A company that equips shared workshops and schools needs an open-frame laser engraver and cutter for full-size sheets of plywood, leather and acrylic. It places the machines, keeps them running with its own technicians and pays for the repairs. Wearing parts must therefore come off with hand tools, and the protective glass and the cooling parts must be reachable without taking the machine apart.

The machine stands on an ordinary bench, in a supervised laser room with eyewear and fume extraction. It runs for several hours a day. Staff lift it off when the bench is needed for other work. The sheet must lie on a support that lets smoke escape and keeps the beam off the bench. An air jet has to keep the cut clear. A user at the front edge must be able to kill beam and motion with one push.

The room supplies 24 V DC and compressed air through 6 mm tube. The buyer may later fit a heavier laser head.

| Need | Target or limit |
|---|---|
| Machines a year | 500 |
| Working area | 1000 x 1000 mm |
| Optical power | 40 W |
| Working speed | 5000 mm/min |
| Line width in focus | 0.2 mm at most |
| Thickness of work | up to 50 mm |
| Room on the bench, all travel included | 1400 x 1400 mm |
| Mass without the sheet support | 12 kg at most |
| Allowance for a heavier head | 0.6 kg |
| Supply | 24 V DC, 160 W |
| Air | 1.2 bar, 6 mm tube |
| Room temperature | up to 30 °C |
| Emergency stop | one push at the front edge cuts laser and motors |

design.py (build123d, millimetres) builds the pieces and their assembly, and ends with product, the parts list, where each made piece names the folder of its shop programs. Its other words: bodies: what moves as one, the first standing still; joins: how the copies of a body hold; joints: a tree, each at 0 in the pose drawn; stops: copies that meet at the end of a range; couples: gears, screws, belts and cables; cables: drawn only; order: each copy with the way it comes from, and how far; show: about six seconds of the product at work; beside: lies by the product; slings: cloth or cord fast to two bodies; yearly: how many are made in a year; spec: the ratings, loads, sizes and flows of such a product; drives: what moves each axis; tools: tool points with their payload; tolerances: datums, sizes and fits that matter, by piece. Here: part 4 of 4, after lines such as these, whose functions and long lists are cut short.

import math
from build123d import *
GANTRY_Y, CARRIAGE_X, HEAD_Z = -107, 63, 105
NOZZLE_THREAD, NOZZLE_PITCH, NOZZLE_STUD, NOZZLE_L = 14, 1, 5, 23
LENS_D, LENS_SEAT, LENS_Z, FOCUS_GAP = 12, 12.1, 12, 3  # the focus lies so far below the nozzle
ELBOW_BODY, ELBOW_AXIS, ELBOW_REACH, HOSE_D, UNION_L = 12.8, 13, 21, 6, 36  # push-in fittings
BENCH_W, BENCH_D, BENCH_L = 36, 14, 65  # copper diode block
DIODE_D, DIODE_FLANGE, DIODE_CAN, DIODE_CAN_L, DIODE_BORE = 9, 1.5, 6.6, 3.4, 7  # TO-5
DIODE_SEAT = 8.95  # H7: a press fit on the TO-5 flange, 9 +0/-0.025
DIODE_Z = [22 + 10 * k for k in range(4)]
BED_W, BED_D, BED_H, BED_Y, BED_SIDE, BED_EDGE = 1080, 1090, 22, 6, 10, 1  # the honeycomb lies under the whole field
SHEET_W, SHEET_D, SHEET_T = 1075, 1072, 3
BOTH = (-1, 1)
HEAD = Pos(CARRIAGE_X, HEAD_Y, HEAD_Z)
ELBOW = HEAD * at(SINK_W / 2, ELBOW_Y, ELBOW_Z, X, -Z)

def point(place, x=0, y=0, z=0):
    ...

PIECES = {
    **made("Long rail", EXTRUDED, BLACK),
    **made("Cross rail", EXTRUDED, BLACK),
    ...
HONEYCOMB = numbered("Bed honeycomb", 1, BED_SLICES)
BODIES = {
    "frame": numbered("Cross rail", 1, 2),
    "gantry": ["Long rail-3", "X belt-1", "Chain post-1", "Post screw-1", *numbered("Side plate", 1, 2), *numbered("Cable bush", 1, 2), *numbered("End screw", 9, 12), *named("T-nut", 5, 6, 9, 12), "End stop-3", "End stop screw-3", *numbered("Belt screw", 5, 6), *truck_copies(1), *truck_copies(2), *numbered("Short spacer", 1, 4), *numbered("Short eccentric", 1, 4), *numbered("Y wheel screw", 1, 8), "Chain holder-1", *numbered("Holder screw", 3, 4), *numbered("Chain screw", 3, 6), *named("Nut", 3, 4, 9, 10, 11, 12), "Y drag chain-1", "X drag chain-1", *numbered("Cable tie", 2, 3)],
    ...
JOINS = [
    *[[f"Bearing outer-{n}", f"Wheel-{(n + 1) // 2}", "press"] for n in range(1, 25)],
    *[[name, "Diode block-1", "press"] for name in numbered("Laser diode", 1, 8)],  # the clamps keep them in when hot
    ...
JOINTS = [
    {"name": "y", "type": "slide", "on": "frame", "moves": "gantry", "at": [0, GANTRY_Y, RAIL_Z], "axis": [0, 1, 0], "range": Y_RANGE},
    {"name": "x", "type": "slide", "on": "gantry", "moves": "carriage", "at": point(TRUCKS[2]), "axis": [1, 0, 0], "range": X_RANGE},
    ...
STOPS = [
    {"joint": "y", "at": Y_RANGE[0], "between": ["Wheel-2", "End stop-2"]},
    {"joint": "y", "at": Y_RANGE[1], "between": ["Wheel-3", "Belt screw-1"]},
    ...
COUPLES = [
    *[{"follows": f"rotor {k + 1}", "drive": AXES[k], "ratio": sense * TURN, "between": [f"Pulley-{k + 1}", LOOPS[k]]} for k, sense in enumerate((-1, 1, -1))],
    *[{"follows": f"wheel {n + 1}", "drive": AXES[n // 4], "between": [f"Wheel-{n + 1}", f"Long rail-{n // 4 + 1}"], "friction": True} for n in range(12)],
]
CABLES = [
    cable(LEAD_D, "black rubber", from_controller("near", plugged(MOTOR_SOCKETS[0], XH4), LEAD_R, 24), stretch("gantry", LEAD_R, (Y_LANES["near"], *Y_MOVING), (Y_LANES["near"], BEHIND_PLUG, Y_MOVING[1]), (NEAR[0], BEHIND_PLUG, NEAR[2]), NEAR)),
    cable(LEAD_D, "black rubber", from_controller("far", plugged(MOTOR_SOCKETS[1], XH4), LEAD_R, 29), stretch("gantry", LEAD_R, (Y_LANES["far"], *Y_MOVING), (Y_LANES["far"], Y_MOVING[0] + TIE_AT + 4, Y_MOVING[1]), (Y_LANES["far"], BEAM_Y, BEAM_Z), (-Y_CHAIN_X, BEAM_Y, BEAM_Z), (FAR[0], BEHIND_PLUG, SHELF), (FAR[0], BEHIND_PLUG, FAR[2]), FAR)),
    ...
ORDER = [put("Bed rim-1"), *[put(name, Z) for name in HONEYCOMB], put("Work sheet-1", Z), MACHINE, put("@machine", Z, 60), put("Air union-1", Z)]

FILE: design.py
product = {
    "name": "Open-frame diode laser engraver, 1000 x 1000 mm, 40 W",
    "yearly": 500,
    "pieces": PIECES,
    "bodies": BODIES,
    "joins": JOINS,
    "joints": JOINTS,
    "stops": STOPS,
    "couples": COUPLES,
    "slings": [["Y drag chain-1", "frame", "gantry"], ["X drag chain-1", "gantry", "carriage"]],
    "cables": CABLES,
    "order": ORDER,
    "beside": ["Bed rim-1", *HONEYCOMB],
    # The belts' working pull, 26 N each, sets the rating; the motors' pull at 1.7 A and 125 rpm, 50 N each, sets the peak
    "drives": [
        {"joint": "y", "by": ["Motor stator-1", "Motor rotor-1"], "rated": 52, "peak": 100, "speed": 83},
        {"joint": "x", "by": ["Motor stator-3", "Motor rotor-3"], "rated": 26, "peak": 50, "speed": 83},
    ],
    "tools": [{"on": "Nozzle-1", "at": point(HEAD, z=-NOZZLE_L), "payload_kg": 0.6}],
    "show": [
        {"move": {"lock": 360}, "seconds": 0.4},
        {"move": {"focus": BED_H + SHEET_T + FOCUS_GAP + NOZZLE_L - HEAD_Z}, "seconds": 0.6},
        {"move": {"lock": 0}, "seconds": 0.4},
        {"move": {"x": -450, "y": -250}, "seconds": 1},
        {"move": {"x": 350, "fan": 1440}, "seconds": 1.2, "steady": True},
        {"move": {"y": 450, "fan": 2880}, "seconds": 1.2, "steady": True},
        {"move": {"x": -450, "fan": 4320}, "seconds": 1.2, "steady": True},
        {"move": {"y": -250, "fan": 5760}, "seconds": 1.2, "steady": True},
    ],
    "tolerances": {"Diode block": {"features": [{"at": [s * (BENCH_W - DIODE_FLANGE) / 2, 0, z], "d": DIODE_SEAT, "size": "H7"} for s in BOTH for z in DIODE_Z]}},
    "spec": {
        "grams": 9600,
        "volts": 24,
        "watts": 160,
        "mates": [["Side plate-1", "NEMA 17"], ["Rear plate-1", "NEMA 17"]],
        "flows": [{"of": "air", "bar": 1.2, "in": point(ELBOW, ELBOW_REACH - 2, 0, ELBOW_AXIS), "out": point(HEAD, z=1 - NOZZLE_L), "bore": 2}],
    },
}
